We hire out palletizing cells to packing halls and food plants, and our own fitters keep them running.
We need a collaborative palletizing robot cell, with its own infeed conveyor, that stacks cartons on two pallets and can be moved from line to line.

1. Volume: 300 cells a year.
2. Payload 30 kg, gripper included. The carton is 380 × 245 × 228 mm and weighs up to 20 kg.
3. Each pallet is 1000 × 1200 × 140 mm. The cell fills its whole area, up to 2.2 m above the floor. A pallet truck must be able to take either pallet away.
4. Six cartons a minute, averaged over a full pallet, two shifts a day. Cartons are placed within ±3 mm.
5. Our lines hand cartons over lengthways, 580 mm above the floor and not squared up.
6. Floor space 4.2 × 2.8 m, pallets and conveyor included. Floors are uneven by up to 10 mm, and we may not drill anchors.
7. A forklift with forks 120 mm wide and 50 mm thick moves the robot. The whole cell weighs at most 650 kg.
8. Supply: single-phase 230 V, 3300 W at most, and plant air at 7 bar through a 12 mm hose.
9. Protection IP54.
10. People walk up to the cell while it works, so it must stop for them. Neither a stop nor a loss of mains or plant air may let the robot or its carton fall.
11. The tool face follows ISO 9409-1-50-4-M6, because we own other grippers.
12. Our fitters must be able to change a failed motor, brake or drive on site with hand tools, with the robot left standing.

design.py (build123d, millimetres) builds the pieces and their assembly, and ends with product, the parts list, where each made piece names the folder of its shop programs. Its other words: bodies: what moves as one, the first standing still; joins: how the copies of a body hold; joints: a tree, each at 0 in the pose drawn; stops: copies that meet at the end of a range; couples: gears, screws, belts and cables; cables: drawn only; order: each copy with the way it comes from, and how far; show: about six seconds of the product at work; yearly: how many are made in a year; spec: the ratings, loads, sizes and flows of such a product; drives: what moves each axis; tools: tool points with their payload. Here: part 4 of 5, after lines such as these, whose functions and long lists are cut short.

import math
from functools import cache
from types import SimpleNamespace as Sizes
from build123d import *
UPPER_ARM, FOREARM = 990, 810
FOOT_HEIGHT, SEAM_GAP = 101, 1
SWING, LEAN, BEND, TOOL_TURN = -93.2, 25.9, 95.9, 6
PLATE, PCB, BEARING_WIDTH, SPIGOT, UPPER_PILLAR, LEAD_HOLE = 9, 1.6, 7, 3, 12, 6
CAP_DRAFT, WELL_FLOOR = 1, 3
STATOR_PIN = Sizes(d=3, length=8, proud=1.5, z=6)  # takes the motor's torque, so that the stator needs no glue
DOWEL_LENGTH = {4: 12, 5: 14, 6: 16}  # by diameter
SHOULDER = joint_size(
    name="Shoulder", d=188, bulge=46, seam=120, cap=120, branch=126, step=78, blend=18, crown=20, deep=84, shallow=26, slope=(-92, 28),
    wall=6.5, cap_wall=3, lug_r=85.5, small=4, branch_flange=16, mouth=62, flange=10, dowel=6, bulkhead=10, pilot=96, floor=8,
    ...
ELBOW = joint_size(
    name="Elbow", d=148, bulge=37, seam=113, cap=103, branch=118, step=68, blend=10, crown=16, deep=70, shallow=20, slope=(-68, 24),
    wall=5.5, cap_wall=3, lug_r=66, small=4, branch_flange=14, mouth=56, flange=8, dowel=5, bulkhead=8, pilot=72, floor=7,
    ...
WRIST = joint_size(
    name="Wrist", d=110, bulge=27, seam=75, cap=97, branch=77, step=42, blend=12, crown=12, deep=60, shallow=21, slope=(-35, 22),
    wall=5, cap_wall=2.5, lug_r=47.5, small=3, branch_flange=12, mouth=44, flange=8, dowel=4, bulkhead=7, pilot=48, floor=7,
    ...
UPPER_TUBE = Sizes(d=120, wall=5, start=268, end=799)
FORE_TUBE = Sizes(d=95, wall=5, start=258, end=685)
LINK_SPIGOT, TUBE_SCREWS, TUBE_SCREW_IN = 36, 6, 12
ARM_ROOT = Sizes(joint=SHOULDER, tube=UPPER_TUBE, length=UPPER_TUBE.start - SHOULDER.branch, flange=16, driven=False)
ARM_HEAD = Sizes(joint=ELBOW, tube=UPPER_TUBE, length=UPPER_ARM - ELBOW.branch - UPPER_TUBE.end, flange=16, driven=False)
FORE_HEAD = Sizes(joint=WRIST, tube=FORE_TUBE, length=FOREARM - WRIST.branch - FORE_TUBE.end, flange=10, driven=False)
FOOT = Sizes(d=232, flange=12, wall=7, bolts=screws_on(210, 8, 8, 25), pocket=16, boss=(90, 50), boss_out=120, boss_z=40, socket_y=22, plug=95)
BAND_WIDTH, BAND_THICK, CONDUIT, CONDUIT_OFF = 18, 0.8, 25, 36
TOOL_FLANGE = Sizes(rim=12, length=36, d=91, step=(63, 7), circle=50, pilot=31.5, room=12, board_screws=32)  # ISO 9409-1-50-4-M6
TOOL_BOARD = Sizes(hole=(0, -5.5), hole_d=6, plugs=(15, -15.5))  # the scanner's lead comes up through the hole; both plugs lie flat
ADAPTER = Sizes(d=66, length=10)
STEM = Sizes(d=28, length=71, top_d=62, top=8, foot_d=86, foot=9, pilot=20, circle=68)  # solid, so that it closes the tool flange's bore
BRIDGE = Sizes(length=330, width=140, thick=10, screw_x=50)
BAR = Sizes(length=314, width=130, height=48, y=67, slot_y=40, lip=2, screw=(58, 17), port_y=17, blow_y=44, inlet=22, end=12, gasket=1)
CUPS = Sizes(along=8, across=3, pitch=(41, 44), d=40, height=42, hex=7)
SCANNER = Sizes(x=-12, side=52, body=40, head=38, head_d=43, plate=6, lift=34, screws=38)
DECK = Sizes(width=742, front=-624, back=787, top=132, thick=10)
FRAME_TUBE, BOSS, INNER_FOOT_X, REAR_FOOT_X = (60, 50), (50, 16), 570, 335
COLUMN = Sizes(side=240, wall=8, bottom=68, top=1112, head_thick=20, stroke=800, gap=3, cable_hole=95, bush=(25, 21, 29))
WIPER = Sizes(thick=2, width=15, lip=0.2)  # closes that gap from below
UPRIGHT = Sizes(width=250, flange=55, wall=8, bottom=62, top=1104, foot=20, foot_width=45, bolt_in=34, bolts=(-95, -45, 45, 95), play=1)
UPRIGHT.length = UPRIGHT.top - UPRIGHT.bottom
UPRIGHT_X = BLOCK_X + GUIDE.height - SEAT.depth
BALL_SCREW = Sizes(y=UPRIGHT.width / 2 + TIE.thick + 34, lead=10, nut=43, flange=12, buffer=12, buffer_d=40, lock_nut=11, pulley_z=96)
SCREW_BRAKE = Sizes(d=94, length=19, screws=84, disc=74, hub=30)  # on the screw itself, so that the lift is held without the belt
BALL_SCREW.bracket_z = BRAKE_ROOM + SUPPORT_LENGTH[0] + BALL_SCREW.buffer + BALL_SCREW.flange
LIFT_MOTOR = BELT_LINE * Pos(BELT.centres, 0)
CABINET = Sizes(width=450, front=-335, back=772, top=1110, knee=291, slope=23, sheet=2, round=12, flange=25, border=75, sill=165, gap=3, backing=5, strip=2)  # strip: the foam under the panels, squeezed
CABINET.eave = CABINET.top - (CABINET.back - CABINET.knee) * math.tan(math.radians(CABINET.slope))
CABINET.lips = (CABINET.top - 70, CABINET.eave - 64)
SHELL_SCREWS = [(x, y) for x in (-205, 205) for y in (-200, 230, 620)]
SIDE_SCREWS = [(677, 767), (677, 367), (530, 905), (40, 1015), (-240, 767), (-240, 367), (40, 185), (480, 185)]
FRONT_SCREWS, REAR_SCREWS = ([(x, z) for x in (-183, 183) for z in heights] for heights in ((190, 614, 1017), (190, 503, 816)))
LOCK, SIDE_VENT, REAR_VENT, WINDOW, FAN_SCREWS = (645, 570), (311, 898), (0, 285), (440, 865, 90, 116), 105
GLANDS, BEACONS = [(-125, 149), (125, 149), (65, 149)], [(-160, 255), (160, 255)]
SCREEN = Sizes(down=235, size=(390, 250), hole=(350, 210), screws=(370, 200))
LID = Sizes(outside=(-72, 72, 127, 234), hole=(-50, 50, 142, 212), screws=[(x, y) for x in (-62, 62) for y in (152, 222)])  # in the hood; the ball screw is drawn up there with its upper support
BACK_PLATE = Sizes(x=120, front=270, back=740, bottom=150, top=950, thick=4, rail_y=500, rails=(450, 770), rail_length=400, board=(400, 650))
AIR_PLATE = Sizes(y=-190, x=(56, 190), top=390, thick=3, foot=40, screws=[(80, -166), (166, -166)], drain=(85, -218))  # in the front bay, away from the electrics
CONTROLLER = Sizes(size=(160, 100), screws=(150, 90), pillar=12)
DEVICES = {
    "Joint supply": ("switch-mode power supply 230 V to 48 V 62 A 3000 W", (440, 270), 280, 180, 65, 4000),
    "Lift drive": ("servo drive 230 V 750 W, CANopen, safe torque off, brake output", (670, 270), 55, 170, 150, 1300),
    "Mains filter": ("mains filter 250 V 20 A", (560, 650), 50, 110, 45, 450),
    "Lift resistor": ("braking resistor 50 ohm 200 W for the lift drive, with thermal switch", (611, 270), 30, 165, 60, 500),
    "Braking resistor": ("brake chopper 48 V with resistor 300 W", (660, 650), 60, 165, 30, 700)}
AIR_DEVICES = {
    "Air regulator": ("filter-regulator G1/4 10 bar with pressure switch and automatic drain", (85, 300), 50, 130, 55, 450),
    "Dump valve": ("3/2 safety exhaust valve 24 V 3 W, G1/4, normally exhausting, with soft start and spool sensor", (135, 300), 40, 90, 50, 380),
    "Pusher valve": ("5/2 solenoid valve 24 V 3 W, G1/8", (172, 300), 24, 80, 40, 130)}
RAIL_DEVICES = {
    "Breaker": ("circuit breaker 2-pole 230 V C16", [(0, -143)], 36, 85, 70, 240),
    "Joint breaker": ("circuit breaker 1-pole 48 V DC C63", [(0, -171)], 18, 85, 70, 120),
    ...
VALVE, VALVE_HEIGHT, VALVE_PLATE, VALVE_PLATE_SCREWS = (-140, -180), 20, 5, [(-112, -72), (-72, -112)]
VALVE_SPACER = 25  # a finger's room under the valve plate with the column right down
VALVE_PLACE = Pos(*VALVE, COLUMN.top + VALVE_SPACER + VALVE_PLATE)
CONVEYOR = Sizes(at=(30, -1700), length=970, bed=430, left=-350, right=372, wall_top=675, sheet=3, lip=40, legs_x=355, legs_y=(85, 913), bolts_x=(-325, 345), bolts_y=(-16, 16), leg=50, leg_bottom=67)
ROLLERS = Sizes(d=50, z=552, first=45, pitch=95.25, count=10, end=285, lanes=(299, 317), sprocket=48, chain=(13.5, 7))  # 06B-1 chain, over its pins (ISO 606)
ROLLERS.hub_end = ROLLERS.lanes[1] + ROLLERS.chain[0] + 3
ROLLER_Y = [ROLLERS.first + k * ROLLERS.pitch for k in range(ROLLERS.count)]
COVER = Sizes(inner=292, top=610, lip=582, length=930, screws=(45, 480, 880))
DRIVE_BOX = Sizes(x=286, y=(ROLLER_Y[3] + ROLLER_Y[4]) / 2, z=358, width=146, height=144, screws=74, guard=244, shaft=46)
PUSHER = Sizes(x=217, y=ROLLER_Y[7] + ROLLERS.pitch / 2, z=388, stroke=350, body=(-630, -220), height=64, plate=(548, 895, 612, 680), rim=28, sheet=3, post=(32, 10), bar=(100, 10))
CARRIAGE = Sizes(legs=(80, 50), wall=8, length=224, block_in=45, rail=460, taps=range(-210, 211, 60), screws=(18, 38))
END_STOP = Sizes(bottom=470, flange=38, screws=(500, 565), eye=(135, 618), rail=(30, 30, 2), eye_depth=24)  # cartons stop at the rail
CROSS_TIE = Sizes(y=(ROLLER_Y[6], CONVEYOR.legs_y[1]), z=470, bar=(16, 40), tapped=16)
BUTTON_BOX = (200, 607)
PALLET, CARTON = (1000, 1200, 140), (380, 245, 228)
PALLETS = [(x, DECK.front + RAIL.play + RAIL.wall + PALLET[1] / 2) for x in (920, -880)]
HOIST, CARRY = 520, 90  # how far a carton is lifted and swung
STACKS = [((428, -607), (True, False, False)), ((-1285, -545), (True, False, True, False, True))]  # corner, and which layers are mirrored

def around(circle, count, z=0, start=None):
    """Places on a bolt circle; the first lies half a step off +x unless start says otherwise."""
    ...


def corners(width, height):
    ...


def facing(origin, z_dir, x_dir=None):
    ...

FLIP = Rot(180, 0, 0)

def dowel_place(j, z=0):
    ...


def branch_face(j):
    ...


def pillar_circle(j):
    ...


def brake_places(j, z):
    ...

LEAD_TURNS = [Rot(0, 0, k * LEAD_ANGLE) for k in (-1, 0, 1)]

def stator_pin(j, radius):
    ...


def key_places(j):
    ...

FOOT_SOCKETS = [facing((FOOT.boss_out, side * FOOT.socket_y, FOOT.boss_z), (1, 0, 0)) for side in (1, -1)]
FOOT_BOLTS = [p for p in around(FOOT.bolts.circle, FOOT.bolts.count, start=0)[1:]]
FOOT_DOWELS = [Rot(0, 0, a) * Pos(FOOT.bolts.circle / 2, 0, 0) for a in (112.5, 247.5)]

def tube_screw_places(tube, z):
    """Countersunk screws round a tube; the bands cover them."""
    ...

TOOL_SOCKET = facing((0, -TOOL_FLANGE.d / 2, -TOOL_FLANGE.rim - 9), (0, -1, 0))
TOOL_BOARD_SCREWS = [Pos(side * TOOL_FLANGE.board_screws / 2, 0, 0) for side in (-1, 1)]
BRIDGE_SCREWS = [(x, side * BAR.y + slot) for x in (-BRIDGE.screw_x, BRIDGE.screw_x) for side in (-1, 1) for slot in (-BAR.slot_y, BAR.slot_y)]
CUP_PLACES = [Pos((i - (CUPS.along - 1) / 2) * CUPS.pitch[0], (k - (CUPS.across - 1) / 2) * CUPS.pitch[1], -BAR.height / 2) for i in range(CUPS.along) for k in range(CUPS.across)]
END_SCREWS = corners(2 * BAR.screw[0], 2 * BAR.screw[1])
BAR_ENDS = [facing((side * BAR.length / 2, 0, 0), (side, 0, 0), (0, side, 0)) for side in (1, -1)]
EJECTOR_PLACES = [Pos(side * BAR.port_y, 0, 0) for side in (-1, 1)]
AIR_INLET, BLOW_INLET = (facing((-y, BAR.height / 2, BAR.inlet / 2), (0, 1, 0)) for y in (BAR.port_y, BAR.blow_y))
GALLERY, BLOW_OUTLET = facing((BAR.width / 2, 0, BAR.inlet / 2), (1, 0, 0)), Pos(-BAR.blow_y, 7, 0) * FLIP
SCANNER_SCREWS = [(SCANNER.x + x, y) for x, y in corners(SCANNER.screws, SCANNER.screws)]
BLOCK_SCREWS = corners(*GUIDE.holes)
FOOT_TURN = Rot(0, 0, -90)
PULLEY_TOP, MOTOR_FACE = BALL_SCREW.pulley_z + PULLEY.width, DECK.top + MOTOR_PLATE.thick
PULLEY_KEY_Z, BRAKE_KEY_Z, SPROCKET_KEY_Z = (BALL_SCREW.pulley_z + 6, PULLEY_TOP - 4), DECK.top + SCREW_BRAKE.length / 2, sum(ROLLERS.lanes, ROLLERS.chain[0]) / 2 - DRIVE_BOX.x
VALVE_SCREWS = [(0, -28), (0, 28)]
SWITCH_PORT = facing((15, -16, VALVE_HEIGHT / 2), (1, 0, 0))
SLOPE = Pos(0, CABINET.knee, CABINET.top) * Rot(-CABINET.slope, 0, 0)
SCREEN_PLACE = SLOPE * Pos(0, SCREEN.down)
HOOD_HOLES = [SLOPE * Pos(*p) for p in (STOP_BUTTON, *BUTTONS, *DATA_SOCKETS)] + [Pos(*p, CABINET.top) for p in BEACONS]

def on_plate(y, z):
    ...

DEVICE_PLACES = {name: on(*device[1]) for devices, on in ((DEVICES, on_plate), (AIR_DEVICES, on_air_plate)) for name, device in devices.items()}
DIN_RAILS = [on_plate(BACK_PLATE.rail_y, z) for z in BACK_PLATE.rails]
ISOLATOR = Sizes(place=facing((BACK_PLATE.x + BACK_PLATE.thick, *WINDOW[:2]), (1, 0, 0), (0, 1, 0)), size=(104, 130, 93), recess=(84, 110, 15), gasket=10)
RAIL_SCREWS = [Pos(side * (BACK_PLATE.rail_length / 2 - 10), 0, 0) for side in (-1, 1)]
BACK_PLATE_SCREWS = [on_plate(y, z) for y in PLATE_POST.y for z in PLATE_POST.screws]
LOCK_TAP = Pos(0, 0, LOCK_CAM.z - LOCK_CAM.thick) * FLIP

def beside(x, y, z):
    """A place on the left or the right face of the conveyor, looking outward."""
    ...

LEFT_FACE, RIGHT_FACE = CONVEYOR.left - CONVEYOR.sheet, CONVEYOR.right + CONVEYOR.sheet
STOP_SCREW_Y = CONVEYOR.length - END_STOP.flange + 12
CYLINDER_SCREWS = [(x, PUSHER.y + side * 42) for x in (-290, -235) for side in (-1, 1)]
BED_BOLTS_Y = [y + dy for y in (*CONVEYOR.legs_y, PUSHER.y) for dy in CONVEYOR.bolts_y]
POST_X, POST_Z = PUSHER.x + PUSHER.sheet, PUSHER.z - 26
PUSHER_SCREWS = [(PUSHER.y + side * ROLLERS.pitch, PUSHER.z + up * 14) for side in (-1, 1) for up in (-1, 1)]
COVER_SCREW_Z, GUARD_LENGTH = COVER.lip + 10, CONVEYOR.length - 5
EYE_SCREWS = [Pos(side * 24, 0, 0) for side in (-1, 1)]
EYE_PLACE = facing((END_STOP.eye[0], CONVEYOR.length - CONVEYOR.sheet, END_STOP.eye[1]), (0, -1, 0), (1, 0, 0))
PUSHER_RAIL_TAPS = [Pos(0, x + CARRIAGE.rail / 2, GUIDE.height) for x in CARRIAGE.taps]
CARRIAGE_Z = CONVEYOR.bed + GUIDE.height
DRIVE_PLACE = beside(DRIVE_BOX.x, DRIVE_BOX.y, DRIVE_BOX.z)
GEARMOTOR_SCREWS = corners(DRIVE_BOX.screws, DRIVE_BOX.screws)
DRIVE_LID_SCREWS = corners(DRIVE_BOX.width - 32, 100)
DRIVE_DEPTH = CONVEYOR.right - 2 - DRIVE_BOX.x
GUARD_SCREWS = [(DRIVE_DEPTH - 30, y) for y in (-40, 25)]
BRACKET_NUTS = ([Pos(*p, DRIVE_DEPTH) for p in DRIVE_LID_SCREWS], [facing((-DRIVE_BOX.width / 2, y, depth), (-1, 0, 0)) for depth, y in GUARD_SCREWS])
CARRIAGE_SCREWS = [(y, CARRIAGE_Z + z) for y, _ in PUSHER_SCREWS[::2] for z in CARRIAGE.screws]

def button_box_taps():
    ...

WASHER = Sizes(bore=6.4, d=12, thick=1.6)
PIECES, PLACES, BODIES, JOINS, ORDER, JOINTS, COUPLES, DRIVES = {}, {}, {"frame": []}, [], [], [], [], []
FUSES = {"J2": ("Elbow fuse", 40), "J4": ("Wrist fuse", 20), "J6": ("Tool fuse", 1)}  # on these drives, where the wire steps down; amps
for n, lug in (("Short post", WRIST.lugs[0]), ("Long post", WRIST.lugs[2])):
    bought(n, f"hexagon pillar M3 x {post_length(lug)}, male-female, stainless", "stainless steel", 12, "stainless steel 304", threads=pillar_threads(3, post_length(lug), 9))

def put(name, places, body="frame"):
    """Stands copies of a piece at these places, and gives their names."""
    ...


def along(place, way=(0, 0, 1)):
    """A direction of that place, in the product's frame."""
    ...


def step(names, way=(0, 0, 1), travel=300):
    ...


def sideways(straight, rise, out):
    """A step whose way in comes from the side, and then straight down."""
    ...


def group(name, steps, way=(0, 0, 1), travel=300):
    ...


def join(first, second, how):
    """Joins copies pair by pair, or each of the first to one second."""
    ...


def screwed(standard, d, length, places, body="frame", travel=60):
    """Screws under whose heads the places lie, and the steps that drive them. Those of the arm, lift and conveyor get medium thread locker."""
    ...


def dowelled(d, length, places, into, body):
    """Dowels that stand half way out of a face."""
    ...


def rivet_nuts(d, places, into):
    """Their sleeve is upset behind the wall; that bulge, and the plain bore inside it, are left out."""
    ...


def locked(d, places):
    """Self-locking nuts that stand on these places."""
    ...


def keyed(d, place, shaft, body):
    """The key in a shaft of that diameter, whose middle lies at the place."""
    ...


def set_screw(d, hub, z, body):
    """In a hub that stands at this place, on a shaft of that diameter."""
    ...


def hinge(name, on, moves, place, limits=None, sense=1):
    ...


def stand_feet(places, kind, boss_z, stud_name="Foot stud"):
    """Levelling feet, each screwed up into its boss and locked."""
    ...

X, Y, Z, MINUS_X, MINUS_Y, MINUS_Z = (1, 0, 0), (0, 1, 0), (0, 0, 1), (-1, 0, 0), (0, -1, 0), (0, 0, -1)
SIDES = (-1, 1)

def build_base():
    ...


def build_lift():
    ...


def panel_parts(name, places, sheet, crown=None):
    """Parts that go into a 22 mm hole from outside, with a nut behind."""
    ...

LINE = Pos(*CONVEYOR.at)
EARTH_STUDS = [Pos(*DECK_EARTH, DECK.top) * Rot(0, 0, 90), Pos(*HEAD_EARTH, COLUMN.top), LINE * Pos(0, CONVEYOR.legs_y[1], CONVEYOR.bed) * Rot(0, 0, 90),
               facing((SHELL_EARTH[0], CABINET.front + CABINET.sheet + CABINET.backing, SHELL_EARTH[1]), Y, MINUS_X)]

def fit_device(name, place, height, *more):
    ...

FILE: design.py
def build_controls():
    b, air = BACK_PLATE, [step(put("Air plate", Pos(0, 0, 0)))]
    steps = [step(put("Back plate", Pos(0, 0, 0)))]
    for devices, onto in ((DEVICES, steps), (AIR_DEVICES, air)):
        for name, (_, _, _, height, *_) in devices.items():
            onto += fit_device(name, DEVICE_PLACES[name], height)
    steps += fit_device("Isolator", ISOLATOR.place, ISOLATOR.size[1], *put("Isolator handle", ISOLATOR.place * Pos(0, 0, ISOLATOR.size[2] - ISOLATOR.recess[2])))
    rails = put("DIN rail", DIN_RAILS)
    steps += [step(rails, MINUS_X), *screwed("ISO7380", 4, 6, [at * p * Pos(0, 0, 1) for at in DIN_RAILS for p in RAIL_SCREWS])]
    for name, (_, places, *_) in RAIL_DEVICES.items():
        devices = put(name, [DIN_RAILS[row] * Pos(offset, 0, 0) for row, offset in places])
        join(devices, [rails[row] for row, _ in places], "snap")
        steps.append(step(devices, MINUS_X))
    at = on_plate(*b.board)
    steps += [step(put("Board pillar", [at * Pos(*p) for p in corners(*CONTROLLER.screws)]), MINUS_X), step(put("Controller board", at * Pos(0, 0, CONTROLLER.pillar)), MINUS_X),
              *screwed("ISO4762", 3, 6, [at * Pos(*p, CONTROLLER.pillar + PCB) for p in corners(*CONTROLLER.screws)])]
    ORDER.extend([step(put("Earth stud", EARTH_STUDS[0]), Z, 30), *group("controls", steps, Z, 1000), *screwed("ISO7380", 5, 10, BACK_PLATE_SCREWS),
                  *group("air", air, MINUS_Y), *screwed("ISO4762", 6, 12, [Pos(*p, DECK.top + AIR_PLATE.thick) for p in AIR_PLATE.screws])])


def build_cabinet():
    c, x = CABINET, CABINET.width / 2
    side, end = (lambda at: facing((at, 0, 0), X, Y)), (lambda at: facing((0, at, 0), MINUS_Y, X))
    frames = put("Left frame", side(-x)) + put("Right frame", side(x))
    hood = put("Hood", Pos(0, 0, 0))
    backings = put("Side backing", [side(c.sheet - x), side(x - c.sheet - c.backing)])
    ends = put("Front backing", end(c.front + c.sheet + c.backing)) + put("Rear backing", end(c.back - c.sheet))
    wiper = put("Column wiper", Pos(0, 0, c.top - c.sheet - WIPER.thick))
    join(wiper, hood, "glue")  # contact adhesive, after coating
    lid, seal = put("Hood lid", Pos(0, 0, c.top + c.strip)), put("Lid gasket", Pos(0, 0, c.top))
    join(seal, lid, "glue")  # self-adhesive
    join(backings, frames, "weld")  # stitch welds, inside
    for frame in frames:
        join(hood + ends, [frame], "weld")  # TIG, ground flush
    steps = [step(frames[:1]), step(backings[:1], X), step(ends, X, 500), step(hood, X, 500), *group("right side", [step(frames[1:]), step(backings[1:], MINUS_X)], X),
             step(wiper, MINUS_Z, 1000), rivet_nuts(5, [Pos(*p, c.top) for p in LID.screws], hood), *group("hood lid", [step(lid), step(seal, MINUS_Z, 30)]),
             *screwed("ISO7380", 5, 12, [Pos(*p, c.top + c.strip + c.sheet) for p in LID.screws]), step(put("Screen", SCREEN_PLACE), along(SLOPE), 80), *screwed("ISO7380", 4, 8, [SCREEN_PLACE * Pos(*p, -c.sheet) * FLIP for p in corners(*SCREEN.screws)], travel=30),
             *panel_parts("Stop button", HOOD_HOLES[:1], c.sheet, "Stop mushroom"), *panel_parts("Button", HOOD_HOLES[1:4], c.sheet),
             *panel_parts("Data socket", HOOD_HOLES[4:6], c.sheet), *panel_parts("Beacon", HOOD_HOLES[6:], c.sheet, "Beacon lens"),
             *panel_parts("Gland", [end(c.front + c.sheet) * Pos(*p) for p in GLANDS], c.backing), step(put("Earth stud", EARTH_STUDS[3]), Y, 30)]
    ORDER.extend([*group("shell", steps, Z, 1100), *(
        sideways(s, 90, (math.copysign(200, p[0]), 0, 0)) for p in SHELL_SCREWS for s in screwed("ISO4762", 6, 12, [Pos(*p, DECK.top + c.sheet)]))])
    strips = put("Side strip", [side(c.sheet - c.strip - x), side(x - c.sheet)]) + put("Front strip", end(c.front + c.sheet)) + put("Rear strip", end(c.back - c.sheet + c.strip))
    join(strips, backings + ends, "glue")  # self-adhesive
    ORDER.extend(step([strip], out) for strip, out in zip(strips, (MINUS_X, X, MINUS_Y, Y)))
    left, right, front, rear = side(-x - c.strip), side(x - c.sheet + c.strip), end(c.front + c.sheet - c.strip), end(c.back + c.strip)
    fan = right * Pos(*SIDE_VENT) * FLIP
    lock = left * Pos(*LOCK) * FLIP
    fitting = panel_parts("Lock", [lock], c.sheet)
    fitting[0]["put"] += put("Lock barrel", lock, "lock")
    cam, screw = put("Lock cam", lock, "lock"), screwed("ISO7380", 6, 8, [lock * LOCK_TAP], "lock")[0]["put"]
    ORDER.extend([*group("left panel", [step(put("Left panel", left)), *fitting], MINUS_X),
                  *({"put": part, "path": [[100, 0, 0], [0, 300, 0]]} for part in (cam, screw))])  # by the open rear
    hinge("lock", "frame", "lock", lock)  # the lock's own stops and pins keep it to a quarter turn
    JOINTS[-1]["holds_by"] = ["Lock-1", "Lock barrel-1"]
    mats = put("Filter mat", [fan * Pos(0, 0, 25), rear * Pos(*REAR_VENT, c.sheet)])
    gasket = put("Isolator gasket", right * Pos(*WINDOW[:2]))
    join(mats + gasket, ["Fan-1", "Rear panel-1", "Right panel-1"], "glue")  # self-adhesive
    ORDER.extend(group("right panel", [step(put("Right panel", right)), step(put("Fan", fan), MINUS_X), step(mats[:1] + gasket, MINUS_X),
                                       *screwed("ISO7380", 4, 10, [fan * Pos(*p, -c.sheet) * FLIP for p in corners(FAN_SCREWS, FAN_SCREWS)])], X))
    ORDER.extend([step(put("Front panel", front), MINUS_Y), *group("rear panel", [step(put("Rear panel", rear)), step(mats[1:], MINUS_Y)], Y)])
    heads = [p for at, holes in ((left, SIDE_SCREWS), (rear, REAR_SCREWS)) for p in (at * Pos(*h) * FLIP for h in holes)]
    heads += [p for at, holes in ((right, SIDE_SCREWS), (front, FRONT_SCREWS)) for p in (at * Pos(*h, c.sheet) for h in holes)]
    ORDER.extend(screwed("ISO7380", 5, 10, heads))


# The arm's links: z runs along each link, y along the axis that it swings about
TURRET = Pos(0, 0, COLUMN.top + FOOT_HEIGHT - SHOULDER.face_z) * Rot(0, 0, SWING)
UPPER = TURRET * Pos(0, SHOULDER.face_z - SHOULDER.branch, 0) * Rot(0, LEAN, 0)
FORE = UPPER * Pos(0, ELBOW.branch - ELBOW.face_z, UPPER_ARM) * Rot(0, BEND, 0)
HAND = FORE * Pos(0, WRIST.face_z - WRIST.branch, FOREARM) * Rot(0, -LEAN - BEND, 0)
TOOL = HAND * Rot(0, 0, TOOL_TURN)
FOOT_PLACE = Pos(0, 0, COLUMN.top) * FOOT_TURN
TOOL_FACE = TOOL * Pos(0, 0, WRIST.face_z - TOOL_FLANGE.length)
BRIDGE_TOP = TOOL_FACE * Pos(0, 0, -ADAPTER.length - STEM.length)
BARS = [BRIDGE_TOP * Pos(0, s * BAR.y, -BRIDGE.thick - BAR.height / 2) for s in SIDES]


def axis(name, size, housing_at, output_at, case, output, moves, limits, sense):
    """housing_at and output_at: the joint's frame as its housing and as its output stand; case and output: their bodies."""
    return Sizes(name=name, size=size, at=housing_at, out=output_at, case=case, output=output, moves=moves, limits=limits, sense=sense)


J1_HOUSING, J4_HOUSING, J6_HOUSING = TURRET * facing((0, 0, 0), Z, MINUS_Y), FORE * facing((0, 0, 0), MINUS_Z, MINUS_Y), HAND * facing((0, 0, 0), Z, Y)


def on_branch(at, j):
    return at * branch_face(j) * Pos(0, 0, -j.face_z)


AXES = [
    axis("J1", SHOULDER, J1_HOUSING, FOOT_PLACE * Pos(0, 0, FOOT_HEIGHT - SHOULDER.face_z), "turret", "column", "turret", [-180, 180], 1),
    axis("J2", SHOULDER, UPPER * facing((0, 0, 0), MINUS_Y, Z), on_branch(J1_HOUSING, SHOULDER), "upper arm", "turret", "upper arm", [-100 - LEAN, 100 - LEAN], -1),
    axis("J3", ELBOW, UPPER * facing((0, 0, UPPER_ARM), MINUS_Y, MINUS_Z), on_branch(J4_HOUSING, ELBOW), "upper arm", "elbow", "elbow", [-150 - BEND, 150 - BEND], -1),
    axis("J4", ELBOW, J4_HOUSING, J4_HOUSING, "elbow", "forearm", "forearm", [-180, 180], -1),
    axis("J5", WRIST, FORE * facing((0, 0, FOREARM), Y, MINUS_Z), on_branch(J6_HOUSING, WRIST), "forearm", "wrist", "wrist", [-180, 180], 1),
    axis("J6", WRIST, J6_HOUSING, TOOL, "wrist", "tool", "tool", [-180, 180], 1)]


def fit_reducer(a, driven):
    """Dowel, output flange and reducer, screwed to the face of the driven link."""
    j, n, up = a.size, a.size.name, along(a.at)
    flange, tube = put(f"{n} output flange", a.out, a.output), put(f"{n} cable tube", a.out, a.output)
    seal = put(f"{n} seam seal", a.out, a.output)
    a.flexspline, a.generator, a.tube = put(f"{n} flexspline", a.out, a.output), put(f"{n} wave generator", a.at, f"{a.name} rotor"), tube
    join(tube, flange, "press")
    join(seal, flange, "glue")  # contact adhesive on the ring's back
    return [*dowelled(j.dowel, DOWEL_LENGTH[j.dowel], [a.out * dowel_place(j, j.face_z)], driven, a.output),
            *group(f"{a.name} output", [step(flange), step(tube, up, 30), {"put": seal, "in_place": "opened"}], up, 40),  # the lip ring is stretched over
            step(a.flexspline + put(f"{n} circular spline", a.at, a.case) + a.generator, up, 220),
            *screwed("ISO4762", j.out.d, j.out.length, [a.out * p for p in around(j.out.circle, j.out.count, j.gear_z + j.ring_length)], a.output, 70)]


def fill_joint(a):
    """Motor, brake, encoders and drive, all from the cap's side; they come out the same way."""
    j, n, at, up, rotor = a.size, a.size.name, a.at, along(a.at), f"{a.name} rotor"
    far = j.seam + j.cap
    carrier_copy = put(f"{n} carrier", at, a.case)
    fixing = screwed("ISO4762", j.fix.d, j.fix.length, [at * p for p in around(j.fix.circle, j.fix.count, j.carrier_z + j.floor)], a.case, far)
    stator, shaft, magnets = put(f"{n} stator", at, a.case), put(f"{n} motor shaft", at, rotor), put(f"{n} magnet ring", at, rotor)
    inner, outer = (put(f"{n} bearing {ring}", [at * Pos(0, 0, z) for z in j.bearing_z], body) for ring, body in (("inner", rotor), ("outer", a.case)))
    keys, plate = put("Key", [at * p for p in key_places(j)], rotor), put(f"{n} bearing plate", at, a.case)
    pillars = [at * p for p in around(pillar_circle(j), 4)]
    fast, slow = put(f"{n} motor encoder ring", at, rotor), put(f"{n} output encoder ring", at, a.output)
    grommet = put(f"{n} grommet", at, a.output)
    pin = dowelled(STATOR_PIN.d, STATOR_PIN.length, [at * stator_pin(j, j.stator_d / 2 - STATOR_PIN.proud + STATOR_PIN.length / 2)], carrier_copy, a.case)
    drive = put(f"{n} drive", at, a.case)
    fuse = put(FUSES[a.name][0], at * Pos(0.3 * j.drive_d, 0, j.drive_z + PCB), a.case) if a.name in FUSES else []
    join(fuse, drive, "solder")
    join(magnets + fast, shaft, "glue")
    join(inner + keys, shaft, "press")
    join(slow, a.tube, "glue")
    join(grommet, a.tube, "press")
    down = along(at, MINUS_Z)
    rotor_steps = [step(shaft), step(magnets, down, 100), step([inner[0], outer[0]], down, 80), step([inner[1], outer[1]], up, 80), step(keys, along(at, X), 20)]
    hinge(a.name, a.case if a.moves == a.output else a.output, a.moves, at * Pos(0, 0, j.face_z), a.limits, a.sense)
    if a.name == "J2":  # its whole range is free only with the column up and the arm stretched
        JOINTS[-1]["after"] = {"lift": COLUMN.stroke, "J3": -BEND}
    hinge(rotor, a.case, rotor, at * Pos(0, 0, j.stator_z), None, a.sense)
    COUPLES.append({"follows": rotor, "drive": a.name, "ratio": j.ratio * (-1 if a.moves == a.output else 1), "between": a.generator + a.flexspline, "unit": True})
    DRIVES.append({"joint": a.name, "by": stator + magnets, "rated": j.rated, "peak": j.peak, "speed": j.speed, "brake": True})
    steps = [*group(f"{a.name} carrier", [step(carrier_copy), *pin], up, far), *fixing, step(stator, up, far), *group(f"{rotor} set", rotor_steps, up, far),
             step(put(f"{n} wave washer", at, a.case), up, far), step(plate, up, far),
             step(put(f"Long pillar M{j.small}", [p * Pos(0, 0, j.brake_z) for p in pillars], a.case), up, far),
             step(put(f"{n} brake", at, a.case) + put(f"{n} brake disc", at, rotor), up, far),
             *screwed("ISO4762", j.small, {3: 25, 4: 35}[j.small], [at * p for p in brake_places(j, j.brake_z + j.brake_length)], a.case, 120),
             step(fast, up, 120), step(put(f"{n} encoder reader", at, a.case), up, 120),
             step(put(f"Short pillar M{j.small}", [p * Pos(0, 0, j.reader_z + PCB) for p in pillars], a.case), up, 120),
             step(slow, up, 120), *(group(f"{a.name} drive", [step(drive), step(fuse, up, 20)], up, 120) if fuse else [step(drive, up, 120)]),
             *screwed("ISO4762", j.small, 2 * j.small, [p * Pos(0, 0, j.drive_z + PCB) for p in pillars], a.case),
             step(grommet, up, 60), step(put(f"{n} cap", at, a.case), up, 120)]
    if a.name != "J6":  # the last cap is held by the scanner's posts
        steps += screwed("ISO4762", j.small, {3: 10, 4: 10}[j.small], [at * Pos(x, y, z + WELL_FLOOR) for x, y, z, _ in j.lugs], a.case, 100)
    return steps


def fit_link_end(name, end, a, onto):
    """On the branch of an axis's housing, by pilot and dowel."""
    j, face = end.joint, a.at * branch_face(end.joint)
    return [*dowelled(j.dowel, DOWEL_LENGTH[j.dowel], [face * dowel_place(j)], onto, a.case), step(put(name, face, a.case), along(face), 60),
            *screwed("ISO4762", j.link.d, j.link.length, [face * p for p in around(j.link.circle, j.link.count, end.flange)], a.case, end.length + LINK_SPIGOT + 40)]


def tube_screws(tube, link, z, body):
    return screwed("ISO10642", 5, 12, [link * p for p in tube_screw_places(tube, z)], body, 30)

def build_arm():
    j1, j2, j3, j4, j5, j6 = AXES
    housings = [put(f"{a.size.name} housing", a.at, a.case) for a in AXES]
    foot = put("Foot", FOOT_PLACE, "column")
    ORDER.extend([*dowelled(6, 16, [FOOT_PLACE * p for p in FOOT_DOWELS], ["Column head-1"], "column"), step(foot),
                  *screwed("ISO4762", FOOT.bolts.d, FOOT.bolts.length, [FOOT_PLACE * p * Pos(0, 0, FOOT.flange) for p in FOOT_BOLTS], "column", 120),
                  step(put("Foot socket", [FOOT_PLACE * p for p in FOOT_SOCKETS], "column"), MINUS_Y, 30),
                  step(put("Earth stud", EARTH_STUDS[1], "column"), Z, 30), step(put("Valve spacer", [Pos(*p, COLUMN.top) for p in VALVE_PLATE_SCREWS], "column"), Z, 60),
                  step(put("Valve plate", Pos(0, 0, COLUMN.top + VALVE_SPACER), "column")),
                  *screwed("ISO4762", 5, 40, [Pos(*p, COLUMN.top + VALVE_SPACER + VALVE_PLATE) for p in VALVE_PLATE_SCREWS], "column"),
                  *group("valve", [step(put("Valve", VALVE_PLACE, "column")), step(put("Vacuum switch", VALVE_PLACE * SWITCH_PORT, "column"), X, 30)]),
                  *screwed("ISO4762", 4, 25, [VALVE_PLACE * Pos(*p, VALVE_HEIGHT) for p in VALVE_SCREWS], "column")])
    ORDER.extend([*fit_reducer(j1, foot), step(housings[0], along(j1.at)), *fill_joint(j1)])
    ORDER.extend([*fit_reducer(j2, housings[0]), step(housings[1], along(j2.at)), *fill_joint(j2)])

    quarter = UPPER * Rot(0, 0, -90)
    tube = put("Upper arm tube", quarter * Pos(0, 0, UPPER_TUBE.start), "upper arm")
    ORDER.extend([*fit_link_end("Upper arm root", ARM_ROOT, j2, housings[1]), step(tube, along(UPPER), 60),
                  *tube_screws(UPPER_TUBE, quarter, UPPER_TUBE.start + TUBE_SCREW_IN, "upper arm"),
                  *group("upper arm head", [step(housings[2]), *fit_link_end("Upper arm head", ARM_HEAD, j3, housings[2])], along(UPPER), 60),
                  *tube_screws(UPPER_TUBE, quarter, UPPER_TUBE.end - TUBE_SCREW_IN, "upper arm")])
    join(["Upper arm root-1", "Upper arm head-1"], tube, "glue")  # epoxy on the spigots, besides the screws; it cures in a jig that holds the two axes parallel
    ORDER.extend([*group("elbow", [step(housings[3]), *fit_reducer(j3, housings[3])], along(j3.at, MINUS_Z), 220), *fill_joint(j3)])

    root, tube = put("Forearm root", FORE * Pos(0, 0, -ELBOW.face_z) * Rot(0, 0, -90), "forearm"), put("Forearm tube", FORE * Pos(0, 0, FORE_TUBE.start) * Rot(0, 0, -90), "forearm")
    quarter = FORE * Rot(0, 0, -90)
    ORDER.extend([*group("forearm root", [step(root), *fit_reducer(j4, root)], along(FORE), 220), *fill_joint(j4), step(tube, along(FORE), 60),
                  *tube_screws(FORE_TUBE, quarter, FORE_TUBE.start + TUBE_SCREW_IN, "forearm"),
                  *group("forearm head", [step(housings[4]), *fit_link_end("Forearm head", FORE_HEAD, j5, housings[4])], along(FORE), 60),
                  *tube_screws(FORE_TUBE, quarter, FORE_TUBE.end - TUBE_SCREW_IN, "forearm")])
    join(root + ["Forearm head-1"], tube, "glue")
    ORDER.extend([*group("wrist", [step(housings[5]), *fit_reducer(j5, housings[5])], along(j5.at, MINUS_Z), 180), *fill_joint(j5)])

    at = TOOL * Pos(0, 0, WRIST.face_z)
    flange, floor = put("Tool flange", at, "tool"), at * Pos(0, 0, -TOOL_FLANGE.room)
    steps = [step(flange), step(put("Tool socket", at * TOOL_SOCKET, "tool"), along(at * TOOL_SOCKET), 30), step(put("Tool board", floor, "tool")),
             *screwed("ISO4762", 2.5, 6, [floor * p * Pos(0, 0, PCB) for p in TOOL_BOARD_SCREWS], "tool"), *fit_reducer(j6, flange)]
    ORDER.extend([*group("tool flange", steps, MINUS_Z, 180), *fill_joint(j6)])

    for name, lugs in (("Short post", WRIST.lugs[:2]), ("Long post", WRIST.lugs[2:])):
        ORDER.append(step(put(name, [j6.at * Pos(x, y, z + WELL_FLOOR) for x, y, z, _ in lugs], "wrist"), Z, 100))
    shelf = j6.at * Pos(0, 0, WRIST.cap + SCANNER.lift)
    steps = [step(put("Scanner plate", shelf, "wrist")), step(put("Scanner", shelf * Pos(SCANNER.x, 0, SCANNER.plate), "wrist")),
             *screwed("ISO4762", 3, 12, [shelf * Pos(*p) * FLIP for p in SCANNER_SCREWS], "wrist")]
    ORDER.extend([*group("scanner", steps), *screwed("ISO4762", 3, 12, [shelf * Pos(x, y, SCANNER.plate) for x, y, *_ in WRIST.lugs], "wrist")])

    for name, place, body in HOLDERS:
        band = put(f"{name} band", place, body)
        join(band, [f"{name} tube-1"], "clamp")
        ORDER.extend([{"put": band, "in_place": "wound"}, step(put(f"{name} holder", place, body), along(place, X), 60)])


HOLDERS = [("Upper arm", UPPER * Pos(0, 0, UPPER_TUBE.start + TUBE_SCREW_IN) * Rot(0, 0, 110), "upper arm"),
           ("Upper arm", UPPER * Pos(0, 0, UPPER_TUBE.end - TUBE_SCREW_IN) * Rot(0, 0, 145), "upper arm"),
           ("Forearm", FORE * Pos(0, 0, FORE_TUBE.start + TUBE_SCREW_IN) * Rot(0, 0, 55), "forearm"),
           ("Forearm", FORE * Pos(0, 0, FORE_TUBE.end - TUBE_SCREW_IN) * Rot(0, 0, 64), "forearm")]


def build_gripper():
    steps = [step(put("Bridge plate", BRIDGE_TOP, "tool"))]
    for bar in BARS:
        inlet, far_end = (bar * end for end in BAR_ENDS)
        plate = inlet * Pos(0, 0, BAR.gasket)
        inlet_plate, ejectors = put("Inlet plate", plate, "tool"), put("Ejector", [plate * p for p in EJECTOR_PLACES], "tool")
        join(ejectors, inlet_plate, "press")
        head = [step(inlet_plate), step(ejectors, along(inlet, MINUS_Z), 40), step(put("Air fitting", plate * AIR_INLET, "tool"), Z, 30),
                step(put("Blow-off fitting", plate * BLOW_INLET, "tool"), Z, 30), *screwed("ISO4026", 8, 8, [plate * GALLERY], "tool", 20)]  # all three with thread sealant
        cups = put("Cup stem", [bar * p * FLIP for p in CUP_PLACES], "tool") + put("Cup", [bar * p * FLIP * Pos(0, 0, CUPS.hex) for p in CUP_PLACES], "tool")
        own = [step(put("Vacuum bar", bar, "tool"))]
        for s in SIDES:
            own.append(step(put("Slot nut", [bar * Pos(s * BRIDGE.screw_x, y, BAR.height / 2 - BAR.lip) for y in (-BAR.slot_y, BAR.slot_y)], "tool"), along(bar, (s, 0, 0)), 140))
        own += [step(put("Bar gasket", inlet, "tool"), along(inlet), 30), *group(inlet_plate[0], head, along(inlet), 100),
                *screwed("ISO4762", 5, 30, [plate * Pos(*p, BAR.inlet - 3) for p in END_SCREWS], "tool"),
                step(put("Bar gasket", far_end, "tool"), along(far_end), 30), step(put("End plate", far_end * Pos(0, 0, BAR.gasket), "tool"), along(far_end), 30),
                *screwed("ISO4762", 5, 20, [far_end * Pos(*p, BAR.gasket + BAR.end - 3) for p in END_SCREWS], "tool"), step(cups, MINUS_Z, 30)]
        steps += group(own[0]["put"][0], own, MINUS_Z, 60)
    steps += [step(put("Washer M6", [BRIDGE_TOP * Pos(*p) for p in BRIDGE_SCREWS], "tool"), Z, 30), *screwed("ISO4762", 6, 20, [BRIDGE_TOP * Pos(*p, WASHER.thick) for p in BRIDGE_SCREWS], "tool")]
    stem = TOOL_FACE * Pos(0, 0, -ADAPTER.length)
    ORDER.extend([*dowelled(6, 12, [TOOL_FACE * Pos(TOOL_FLANGE.circle / 2, 0, 0) * FLIP], ["Tool flange-1"], "tool"),
                  step(put("Adapter", TOOL_FACE, "tool"), MINUS_Z, 30), step(put("Stem", stem, "tool"), MINUS_Z, 30),
                  *screwed("ISO4762", 6, 25, [stem * p * FLIP for p in around(TOOL_FLANGE.circle, 4, -STEM.top)], "tool", 30),
                  *group("gripper", steps, MINUS_Z, 60)])
    for place in (BRIDGE_TOP * p for p in around(STEM.circle, 4, STEM.foot, start=0)):
        ORDER.append(sideways(*screwed("ISO4762", 6, 18, [place], "tool"), 35, along(place, (250, 0, 0))))


def build_conveyor():
    c, r, steps = CONVEYOR, ROLLERS, []
    for y in c.legs_y:
        feet = [LINE * Pos(s * c.legs_x, y) for s in SIDES]
        legs, bosses = (put(name, [p * Pos(0, 0, c.leg_bottom) for p in feet]) for name in ("Conveyor leg", "Foot boss"))
        brace, bar = put("Leg brace", LINE * facing((c.leg / 2 - c.legs_x, y, 172), X, Y)), put("Leg bar", LINE * Pos(0, y, c.bed))
        for other in (brace, bar, bosses):
            join(legs, other, "weld")
        steps += group(bar[0], [step(legs), step(brace, Y), step(bar), step(bosses, MINUS_Z, 40), *stand_feet(feet, "Black", c.leg_bottom - BOSS[1])])
    right, bracket = put("Conveyor right side", LINE), put("Motor bracket", LINE * DRIVE_PLACE)
    channel, floor = put("Chain guard", LINE), put("Drive floor", LINE * DRIVE_PLACE * facing((0, -DRIVE_BOX.height / 2, 0), MINUS_Y, X))
    join(bracket + channel, right, "weld")
    join(floor, bracket, "weld")
    left, gusset = put("Conveyor left side", LINE), put("Side gusset", LINE * facing((0, 0, 0), MINUS_Y, X))
    join(gusset, left, "weld")
    width, height, _ = END_STOP.rail
    stop, stop_rail = put("End stop", LINE), put("Stop rail", LINE * facing((c.left + 2 * c.sheet, c.length - c.sheet - width / 2, c.wall_top - height / 2), X, Y))
    join(stop_rail, stop, "weld")  # TIG stitches
    steps += [step(put("Earth stud", EARTH_STUDS[2]), Z, 30), *group("right side of conveyor", [step(right), step(channel, MINUS_X), step(bracket, MINUS_Z), step(floor, MINUS_Z)]),
              step(put("Cross tie", [LINE * facing((0, y, CROSS_TIE.z), X, Y) for y in CROSS_TIE.y]), MINUS_X, 120), *group("left side of conveyor", [step(left), step(gusset, MINUS_Y)], MINUS_X),
              *screwed("ISO7380", 8, 16, [LINE * beside(x, y, CROSS_TIE.z) for x in (LEFT_FACE, RIGHT_FACE) for y in CROSS_TIE.y]), step(put("Cylinder bar", LINE * Pos(0, PUSHER.y, c.bed)), MINUS_Z, 100),
              *screwed("ISO7380", 8, 12, [LINE * Pos(x, y, c.bed + c.sheet) for x in c.bolts_x for y in BED_BOLTS_Y]), *group("end stop", [step(stop), step(stop_rail, MINUS_Y)], Y)]
    for x in (LEFT_FACE, RIGHT_FACE):
        heads = [LINE * beside(x, STOP_SCREW_Y, z) for z in END_STOP.screws]
        steps += [*screwed("ISO7380", 6, 16, heads), locked(6, [p * Pos(0, 0, -2 * c.sheet) * FLIP for p in heads])]
    steps += [step(put("Photo-eye", LINE * EYE_PLACE), MINUS_Y), *screwed("ISO7380", 4, 12, [LINE * EYE_PLACE * p * Pos(0, 0, 3) for p in EYE_SCREWS]),
              locked(4, [LINE * EYE_PLACE * p * Pos(0, 0, -c.sheet) * FLIP for p in EYE_SCREWS])]

    at, start = (LINE * facing((x, PUSHER.y, CARRIAGE_Z), MINUS_Z, Y) for x in (POST_X - CARRIAGE.block_in, -CARRIAGE.rail / 2))
    guide = [step(put("Pusher carriage", LINE * facing((POST_X, PUSHER.y, CARRIAGE_Z), Y, MINUS_X), "pusher")), step(put("Guide block", at, "pusher"), MINUS_Z, 60),
             *screwed("ISO4762", 6, 20, [at * Pos(*p, 14) for p in BLOCK_SCREWS], "pusher"), step(put("Pusher rail", start), MINUS_X, 120)]
    steps += [*group("pusher guide", guide), *screwed("ISO7380", 6, 20, [start * p * Pos(0, 0, PUSHER.bar[1]) for p in PUSHER_RAIL_TAPS])]

    at = LINE * facing((0, PUSHER.y, PUSHER.z), X, Y)
    cylinder = put("Cylinder", at) + put("Cylinder rods", at, "pusher")
    steps += [step(cylinder, MINUS_Z, 100), *screwed("ISO4762", 6, 20, [LINE * Pos(*p, c.bed) for p in CYLINDER_SCREWS])]
    # The rods draw in to push; the stroke brings a carton of 220 mm or more to the left wall
    JOINTS.append({"name": "pusher", "type": "slide", "on": "frame", "moves": "pusher", "at": list(at.position), "axis": MINUS_X, "range": [0, PUSHER.stroke]})
    DRIVES.append({"joint": "pusher", "by": cylinder, "rated": 300, "peak": 345, "speed": 400})

    at = LINE * DRIVE_PLACE
    gearmotor = put("Gearmotor", at) + put("Gearmotor shaft", at, "conveyor drive")
    sprocket = put("Drive sprocket", at, "conveyor drive")
    steps += [step(gearmotor, MINUS_X, 60), *screwed("ISO7380", 6, 16, [at * Pos(*p, 3) for p in GEARMOTOR_SCREWS], travel=120),
              keyed(15, at * Pos(0, 0, SPROCKET_KEY_Z), gearmotor[1:], "conveyor drive"), step(sprocket, X, 120), *set_screw(15, at, SPROCKET_KEY_Z, "conveyor drive")]
    hinge("conveyor", "frame", "conveyor drive", at, None, -1)
    DRIVES.append({"joint": "conveyor", "by": gearmotor, "rated": 7, "peak": 12, "speed": 780})
    rollers, chains = [], []
    for k, y in enumerate(ROLLER_Y):
        place = LINE * facing((0, y, r.z), X, Y)
        rollers += put("Roller", place, f"roller {k + 1}")
        steps.append(step(rollers[-1:] + put("Roller axle", place), Z, 200))
        hinge(f"roller {k + 1}", "frame", f"roller {k + 1}", place, None, -1)
    steps += screwed("ISO7380", 8, 16, [LINE * beside(x, y, r.z) for x in (LEFT_FACE, RIGHT_FACE) for y in ROLLER_Y])
    for first, way, lane in ((3, -1, 0), (4, 1, 1)):  # the motor drives two rollers, and each hands on to its neighbour
        chains += put("Drive chain", LINE * facing((r.lanes[lane], DRIVE_BOX.y, DRIVE_BOX.z), X, (0, ROLLER_Y[first] - DRIVE_BOX.y, r.z - DRIVE_BOX.z)))
        COUPLES.append({"follows": f"roller {first + 1}", "drive": "conveyor", "between": [rollers[first], sprocket[0]], "belt": chains[-1]})
        for k in range(first + way, r.count if way > 0 else -1, way):
            lane = 1 - lane
            chains += put("Roller chain", LINE * facing((r.lanes[lane], ROLLER_Y[min(k, k - way)], r.z), X, Y))
            COUPLES.append({"follows": f"roller {k + 1}", "drive": f"roller {k - way + 1}", "between": [rollers[k], rollers[k - way]], "belt": chains[-1]})
    pusher, back = put("Pusher", LINE, "pusher"), POST_X + PUSHER.post[1]
    posts = put("Pusher post", [LINE * facing(((POST_X + back) / 2, y, POST_Z), Z, MINUS_Y) for y, _ in PUSHER_SCREWS[::2]], "pusher")
    join(posts, pusher, "weld")
    steps += [{"put": chains, "in_place": "wound"}, *group("pusher", [step(pusher), step(posts, X)], Z, 400),  # each chain is closed by its link
              *screwed("ISO4762", 6, 20, [LINE * beside(back, *p) for p in PUSHER_SCREWS], "pusher", 200), *screwed("ISO4762", 6, 18, [LINE * beside(back, *p) for p in CARRIAGE_SCREWS], "pusher", 25),
              rivet_nuts(5, [LINE * beside(RIGHT_FACE, y, COVER_SCREW_Z) for y in COVER.screws], right), *(rivet_nuts(5, [at * p for p in places], bracket) for places in BRACKET_NUTS)]

    cover, end = put("Chain cover", LINE), put("Cover end", LINE * facing((0, 0, 0), MINUS_Y, X))
    join(end, cover, "weld")
    guard, box = at * facing((-DRIVE_BOX.width / 2, 0, 0), MINUS_X, Z), LINE * beside(LEFT_FACE, *BUTTON_BOX)
    steps += [*group("chain cover", [step(cover), step(end, MINUS_Y)], MINUS_Y, 1000), *screwed("ISO7380", 5, 12, [LINE * beside(RIGHT_FACE + 2, y, COVER_SCREW_Z) for y in COVER.screws]),
              step(put("Drive lid", at * Pos(0, 0, DRIVE_DEPTH)), X), *screwed("ISO7380", 5, 12, [at * Pos(*p, DRIVE_DEPTH + 2) for p in DRIVE_LID_SCREWS]),
              step(put("Drive guard", guard), MINUS_Y, 100), *screwed("ISO7380", 5, 12, [guard * Pos(*p, 2) for p in GUARD_SCREWS]),
              step(put("Button box", box) + put("Button box lid", box) + put("Selector", box * facing((0, 36, 55), Y)), MINUS_X),
              *screwed("ISO7380", 4, 10, [box * p * Pos(0, 0, c.sheet) for p in button_box_taps()])]
    ORDER.extend(group("conveyor", steps, MINUS_Y))


def layer(mirrored):
    """Nine cartons in a pinwheel, each as x, y, and its sizes along them."""
    a, b, _ = CARTON
    cells = [(0, 0, b, a), (b, 0, b, a), (2 * b, 0, a, b), (a + b, b, b, a), (a + b, a + b, b, a), (a, a + b, b, a), (0, 2 * a, a, b), (0, a, b, a), (b, a, a, b)]
    return [(a + 2 * b - x - w if mirrored else x, y, w, d) for x, y, w, d in cells]


WAITING = LINE * Pos(CONVEYOR.left + CARTON[1] / 2 + 4, CONVEYOR.length - CONVEYOR.sheet - END_STOP.rail[0] - CARTON[0] / 2, ROLLERS.z + ROLLERS.d / 2)


def build_work():
    # Each pallet only stands on the floor against its rail; a pallet truck takes it away sideways
    for load, centre, (corner, layers) in zip(("right pallet", "left pallet"), PALLETS, STACKS):
        pallet, away = put("Pallet", Pos(*centre), load), (math.copysign(1, centre[0]), 0, 0)
        JOINTS.append({"name": load, "type": "slide", "on": "frame", "moves": load, "at": [*centre, 0], "axis": away, "range": [0, PALLET[0]], "loose": True})
        ORDER.append(step(pallet, away, 1100))
        below = [((-1000, -1000, 3000, 3000), pallet[0])]
        for level, mirrored in enumerate(layers):
            cells = layer(mirrored)
            cartons = put("Carton", [Pos(corner[0] + x + w / 2, corner[1] + y + d / 2, PALLET[2] + level * CARTON[2]) * Rot(0, 0, 90 * (w < d)) for x, y, w, d in cells], load)
            for (x, y, w, d), carton in zip(cells, cartons):
                JOINS.extend([carton, name, "rests"] for (u, v, p, q), name in below if min(x + w, u + p) > max(x, u) + 20 and min(y + d, v + q) > max(y, v) + 20)
            ORDER.append(step(cartons, away, 1100))
            below = list(zip(cells, cartons))
    ORDER.append(step(put("Carton", WAITING * Rot(0, 0, 90), "carton")))
    JOINTS.append({"name": "carton", "type": "turn-slide", "on": "frame", "moves": "carton", "at": [0, 0, WAITING.position.Z], "axis": Z, "loose": True,
                   "range": {"slide": [0, HOIST], "turn": [0, CARRY]}, "after": {"carton.slide": HOIST}})


for build in (build_base, build_lift, build_controls, build_cabinet, build_arm, build_gripper, build_conveyor, build_work):
    build()


# ---------------------------------------------------------------- cables and hoses
CABLES, WORLD = [], Pos(0, 0, 0)
MAINS, RED, LOW, BUS, EARTH = "black rubber", "#b3261e rubber", "#28508c rubber", "#5b3a8c rubber", "#2f9e3a rubber"
# Through the arm: 48 V plus and minus, the 24 V cable with the safety cores, and the bus. The 48 V wires are 10 mm2 to J2, 6 to J4 and 2.5 to J6, in silicone
ARM_WIRES = ((6.5, 6.5, 5, 3.5), (4.8, 4.8, 5, 3.5), (3.4, 3.4, 5, 3.5))
TOOL_BOARD_TOP = TOOL * Pos(0, 0, WRIST.face_z - TOOL_FLANGE.room + PCB)


def way(body, frame, *points):
    """Points of a cable on one body: x, y, z in that frame, and three more numbers where its direction is set."""
    return [(body, (frame * Pos(*p[:3])).position, Vector(along(frame, p[3:])) if len(p) > 3 else None) for p in points]


def backward(points):
    return [(body, at, None if heading is None else -heading) for body, at, heading in points[::-1]]


def cable(d, finish, points):
    through = []
    for k, (body, at, heading) in enumerate(points):
        if heading is None:
            heading = sum(((b[1] - a[1]).normalized() for a, b in zip(points[max(k - 1, 0):k + 1], points[max(k - 1, 0) + 1:k + 2])), Vector())
        through.append([body, [round(v, 1) for v in at], [round(v, 3) for v in heading.normalized()]])
    CABLES.append({"d": d, "finish": finish, "through": through})


def drive_socket(j, side, lane):
    return (lane, side * 0.35 * j.drive_d, j.drive_z + PCB + 9)


def through_tube(a, lane):
    """From a drive's socket over into the cable tube, and down it to the output's face."""
    j = a.size
    x, y, z = drive_socket(j, 1, lane)
    return (way(a.case, a.at, (x, y, z, *Z), (x, y / 2, z + y / 2, *MINUS_Y), (x, 0, z, *MINUS_Z)) + way(a.output, a.at, (x, 0, j.face_z - 4, *MINUS_Z)))


def through_branch(a, lane):
    """From a drive's other socket, down past the motor and round into the branch."""
    j = a.size
    x, y, z = drive_socket(j, -1, lane)
    down = j.r - j.wall - 4.8
    turn = j.branch - 12 - down
    return way(a.case, a.at, (x, y, z, *Z), ((x + down) / 2, (y + lane) / 2, z + 0.17 * j.d - 2, down, -y, 0), (down, lane, z, *MINUS_Z), (down, lane, turn + 4, *MINUS_Z), (j.branch - 12, lane, 4, 1, 0, -0.2))


def wire_arm():
    j1, j2, j3, j4, j5, j6 = AXES
    runs = [(through_branch, j1, through_tube, j2, 0), (through_branch, j2, through_branch, j3, 1), (through_tube, j3, through_branch, j4, 1),
            (through_tube, j4, through_branch, j5, 2), (through_tube, j5, through_branch, j6, 2)]
    for k, finish in enumerate((RED, "black rubber", LOW, BUS)):
        lanes = [sum(sizes) / 2 - sum(sizes[:k]) - sizes[k] / 2 for sizes in ARM_WIRES]
        y = FOOT.socket_y * (1 if k < 2 else -1) + 3.5 * (-1) ** k
        foot = way("column", FOOT_PLACE, (FOOT.boss_out - 7, y, FOOT.boss_z, *MINUS_X), (45, y / 2, FOOT.boss_z, *MINUS_X))
        cable(ARM_WIRES[0][k], finish, foot + backward(through_tube(j1, lanes[0])))
        for leave, first, enter, second, size in runs:
            cable(ARM_WIRES[size][k], finish, leave(first, lanes[size]) + backward(enter(second, lanes[size])))
    # The 48 V ends at J6's drive. Only 24 V from the tool fuse, the scanner's cores and the bus go on to the tool board
    for finish, lane in ((LOW, 1.5), (BUS, -1.5)):
        cable(2, finish, through_tube(j6, lane) + way("tool", TOOL_BOARD_TOP, (lane, TOOL_BOARD.plugs[0] - 4, 1.5, *Y)))
    for a in AXES:
        j, top = a.size, a.size.drive_z + PCB
        out, edge = -j.carrier_d / 2 - 15, -j.drive_d / 2
        for turn in LEAD_TURNS:  # motor
            cable(j.lead, "#d9731a rubber", way(a.case, a.at * turn, (3 - j.stator_d / 2, 0, j.plate_z - 6, *MINUS_X), (-j.carrier_d / 2 - 1, 0, j.plate_z - 6, *MINUS_X),
                                                (out, 0, j.plate_z + 8, *Z), (out, 0, j.drive_z - 14, *Z), (edge + 1, 0, top + 4.5, *X)))
        cable(2, "black rubber", way(a.case, a.at, (-j.brake_d / 2, -7, j.brake_z + 8, *MINUS_X), (out + 3, -7, j.reader_z - 4, *Z), (edge + 2, -7, top + 4.5, *X)))  # brake
        cable(2, "light grey rubber", way(a.case, a.at, (0, -edge - 2, j.reader_z + 4, *Y), (-4, -edge + 4, j.drive_z - 2, *Z), (-8, -edge - 1, top, 0, -1, 0.3)))  # encoders


def wire_outside():
    holds = [way(body, place, ((UPPER_TUBE if name == "Upper arm" else FORE_TUBE).d / 2 + CONDUIT_OFF, 0, 0, *Z)) for name, place, body in HOLDERS]
    end = way("forearm", FORE, (120, 30, 810, 0.55, -0.25, 0.8))
    cable(CONDUIT, "#1b1b1b plastic", way("column", WORLD, (95, -175, 1172, -1, 0, 0.1), (-20, -180, 1194), (-115, -185, 1250)) + way("upper arm", UPPER, (125, 135, 150), (30, 118, 215))
          + holds[0] + way("upper arm", UPPER, (-62, 78, 540, *Z)) + holds[1] + way("upper arm", UPPER, (-110, 150, 868), (-108, 300, 810), (-20, 342, 752)) + way("elbow", FORE, (110, 85, 130))
          + holds[2] + way("forearm", FORE, (8, 82, 450)) + holds[3] + end)
    # Air: two tubes leave the conduit, coil round the wrist, and each branches to both bars
    for lane, fitting, rise in ((0, AIR_INLET, 14), (9, BLOW_INLET, 10)):
        branch = (95, 10 - 2 * lane, -112 - lane)
        cable(8, "clear", way("forearm", FORE, (120, 26 + lane, 810, 0.55, -0.25, 0.8)) + way("wrist", HAND, (-20, 105 + lane, -118), (62 + lane, 70, -72), (78 + lane, -25, -62), (5, -88 - lane, -95),
                                                                                              (-78 - lane, -25, -122))
              + way("tool", TOOL, (-45, 62 + lane, -150), (45, 55 + lane, -172), (40, -45 - lane, -178), (-8, -52 - lane, -160), (50, -12 - 2 * lane, -128 - lane), (*branch, 1, 0.3, 0.3)))
        cable(16, "#f4f4f4 plastic", way("tool", TOOL, (58, -8 - 2 * lane, -125 - lane), branch))  # Y branch
        for bar in BARS:
            mouth = bar * BAR_ENDS[0] * Pos(0, 0, BAR.gasket) * fitting
            cable(8, "clear", way("tool", TOOL, (*branch, 1, 0, 0.3)) + way("tool", mouth, (0, 0, rise + 45, *MINUS_Z), (0, 0, rise - 3, *MINUS_Z)))
    for body, frame, (x, y, z), (dx, dy) in (("wrist", HAND, (82.5, -25, -62), (-1, -3)), ("wrist", HAND, (-82.5, -25, -122), (-1, 3)), ("tool", TOOL, (45, 59.5, -172), (2, -2)), ("tool", TOOL, (76, -8, -123), (3, 1))):
        cable(19, "black plastic", way(body, frame, (x - dx / 2, y - dy / 2, z), (x + dx / 2, y + dy / 2, z)))  # cable ties, drawn solid
    # The scanner's lead, with its ferrite, drops to the socket in the tool flange, in a bight that lets J6 turn both ways
    shelf = WRIST.cap + SCANNER.lift
    drop = [(-88, -28, shelf - 14, 0, 0, -1), (-88, -30, shelf - 40, 0, 0, -1)]
    cable(5, "black rubber", way("wrist", HAND, (-SCANNER.side / 2 - 8, SCANNER.x, shelf + 18, *MINUS_X), (-62, -18, shelf + 16), (-84, -24, shelf + 6), *drop, (-84, -36, 10), (-72, -52, -70), (-48, -88, -132), (0, -130, -122))
          + way("tool", TOOL * Pos(0, 0, WRIST.face_z) * TOOL_SOCKET, (0, 0, 45, *MINUS_Z), (0, 0, 26, *MINUS_Z)))
    cable(14, "black plastic", way("wrist", HAND, *drop))
    cable(2, "black rubber", way("tool", TOOL * Pos(0, 0, WRIST.face_z) * TOOL_SOCKET, (0, 0, -7, *MINUS_Z), (0, 0, -34, *MINUS_Z))
          + way("tool", TOOL_BOARD_TOP, (*TOOL_BOARD.hole, -3.5, *Z), (0, TOOL_BOARD.plugs[1] + 4, 1.5, *MINUS_Y)))


# The controller board's plug-in terminals, 3.81 mm from way to way
BOARD_PLUGS = {"24 V": lambda k: (-62, -40), "input": lambda k: (-44 + 3.81 * k, -40), "output": lambda k: (24 + 3.81 * k, -40),
               "CAN": lambda k: (70, 30 + 3.81 * k), "RS-485": lambda k: (70, 12)}


def terminal(name, across=0, copy=0):
    """Where a lead leaves a unit on the back plate or the air plate, or a terminal of the controller board."""
    if name in DEVICE_PLACES:
        *_, height, depth, _ = {**DEVICES, **AIR_DEVICES}[name]
        return way("frame", DEVICE_PLACES[name], (across, 12 - height / 2, depth + 8, *Z))
    if name in RAIL_DEVICES:
        _, places, _, _, depth, _ = RAIL_DEVICES[name]
        row, offset = places[copy]
        return way("frame", DIN_RAILS[row], (offset, across, depth, *Z))
    return way("frame", on_plate(*BACK_PLATE.board), (*BOARD_PLUGS[name](across), CONTROLLER.pillar + PCB + 10, *Z))


def fixed(*points):
    return way("frame", WORLD, *points)


def link(d, finish, first, second):
    """From terminal to terminal, in a bow that stands off their plate."""
    (_, a, out), (_, b, _) = first[0], second[0]
    middle = (a + b) / 2
    cable(d, finish, first + fixed(tuple(middle + out * (abs((a - b).dot(out)) / 2 + 45))) + backward(second))


def under(place, depth=22):
    return way("frame", place, (0, 0, -depth - 40, *Z), (0, 0, -depth, *Z))

def through_gland(k, dx, dz=0):
    x, z = GLANDS[k]
    return fixed((x + dx, CABINET.front + 45, z + dz, *MINUS_Y), (x + dx, CABINET.front - 30, z + dz, *MINUS_Y))


def lug(k, body="frame"):
    return way(body, EARTH_STUDS[k], (14, 0, 3, *MINUS_X))


def past_pedestal(side, z):
    """From the controls to the front bay, between an upright and the side panel."""
    x = side * (UPRIGHT_X + UPRIGHT.flange + CABINET.width / 2 - CABINET.sheet) / 2
    return fixed((side * 70, 245, z), (x, 150, z, *MINUS_Y), (x, -130, z, *MINUS_Y))


def wire_power():
    isolator = way("frame", ISOLATOR.place, (-ISOLATOR.size[0] / 2, 12 - ISOLATOR.size[1] / 2, 40, *MINUS_X))
    cable(10, MAINS, isolator + fixed((192, 300, 760)) + past_pedestal(1, 330)[1:] + fixed((205, -225, 230)) + through_gland(1, 0) + fixed((200, -520, 138), (300, -600, 138)))
    cable(8, MAINS, isolator + fixed((165, 300, 850), (110, 235, 820), (-20, 400, 560)) + backward(terminal("Breaker", 12)))
    for d, finish, *chain in (
            (8, MAINS, ("Breaker", -12), ("Mains filter", -10), ("Mains filter", 10), ("Terminal row", 14), ("Terminal row", 0), ("Joint supply", 90)),
            (6, MAINS, ("Terminal row", -14), ("Lift drive", -15), ("Terminal row", 7), ("Control supply", 12), ("Lift drive", -22), ("Lift resistor", 0)),
            (6, MAINS, ("Terminal row", -7), ("Conveyor contactor", 14, 0), ("Conveyor contactor", -14, 0), ("Conveyor contactor", 14, 1), ("Conveyor contactor", -14, 1), ("Motor relay", 0)),
            (14, RED, ("Joint supply", -60), ("Joint breaker", -12), ("Joint breaker", 12), ("Contactor", -14, 0), ("Contactor", 14, 0), ("Contactor", -14, 1), ("Contactor", 14, 1), ("Inrush limiter", -14)),
            (6, RED, ("Inrush limiter", 0), ("Braking resistor", 0)),
            (4, LOW, ("Control supply", -12), ("24 V",), ("Control supply", 0), ("Safety relay", -18), ("Control supply", -6), ("Arm breaker", -12)),
            (4, LOW, ("output", 6), ("Motor relay", 12), ("input", 3), ("Lift resistor", 8)), (5, BUS, ("CAN", -1), ("Lift drive", 8))):
        for first, second in zip(chain[::2], chain[1::2]):
            link(d, finish, terminal(*first), terminal(*second))
    motor = LIFT_MOTOR * Pos(0, 0, MOTOR_FACE)
    cable(9, "#d9731a rubber", terminal("Lift drive", 16) + fixed((-110, 560, 220), (-180, 330, 250)) + way("frame", motor, (55, 42, 114, *MINUS_X), (12, 42, 114, *MINUS_X)))
    cable(5, LOW, terminal("Lift drive", 22) + fixed((-70, 560, 180), (10, 330, 170)) + way("frame", Pos(0, BALL_SCREW.y, BRAKE_KEY_Z) * Rot(0, 0, 60), (75, 0, 0, *MINUS_X), (SCREW_BRAKE.d / 2, 0, 0, *MINUS_X)))
    cable(4, EARTH, terminal("Terminal row", -20) + fixed((0, 390, 330), (20, 385, 160)) + lug(0))
    cable(3, EARTH, backward(lug(0)) + fixed((0, 365, 145)) + way("frame", motor, (0, -75, 4, *Y), (0, -40, 4, *Y)))
    cable(4, EARTH, terminal("Terminal row", -17) + past_pedestal(-1, 325) + fixed((-205, -220, 280), (-40, -270, 175)) + lug(3))


def wire_stop_circuit():
    """Each of these leads has the cores of both channels, or of a coil and the contact that is read back."""
    for across, goal in ((-12, ("Contactor", 0, 0)), (-8, ("Contactor", 0, 1)), (-4, ("Conveyor contactor", 0, 0)), (0, ("Conveyor contactor", 0, 1)), (4, ("Lift drive", 0)),
                         (8, ("input", 8)), (-15, ("Terminal row", 4))):  # the last ends on the terminals for a light curtain
        link(4, LOW, terminal("Safety relay", across), terminal(*goal))
    cable(4, LOW, terminal("Safety relay", 11) + past_pedestal(1, 450) + fixed((205, -230, 420), (160, -290, 320)) + backward(terminal("Dump valve")))
    cable(5, LOW, terminal("Safety relay", 15) + fixed((-45, 480, 800), (80, 640, 850)) + under(HOOD_HOLES[0]))  # stop button
    cable(4, LOW, terminal("Safety relay", 19) + fixed((-50, 480, 815)) + under(HOOD_HOLES[1]))  # reset button
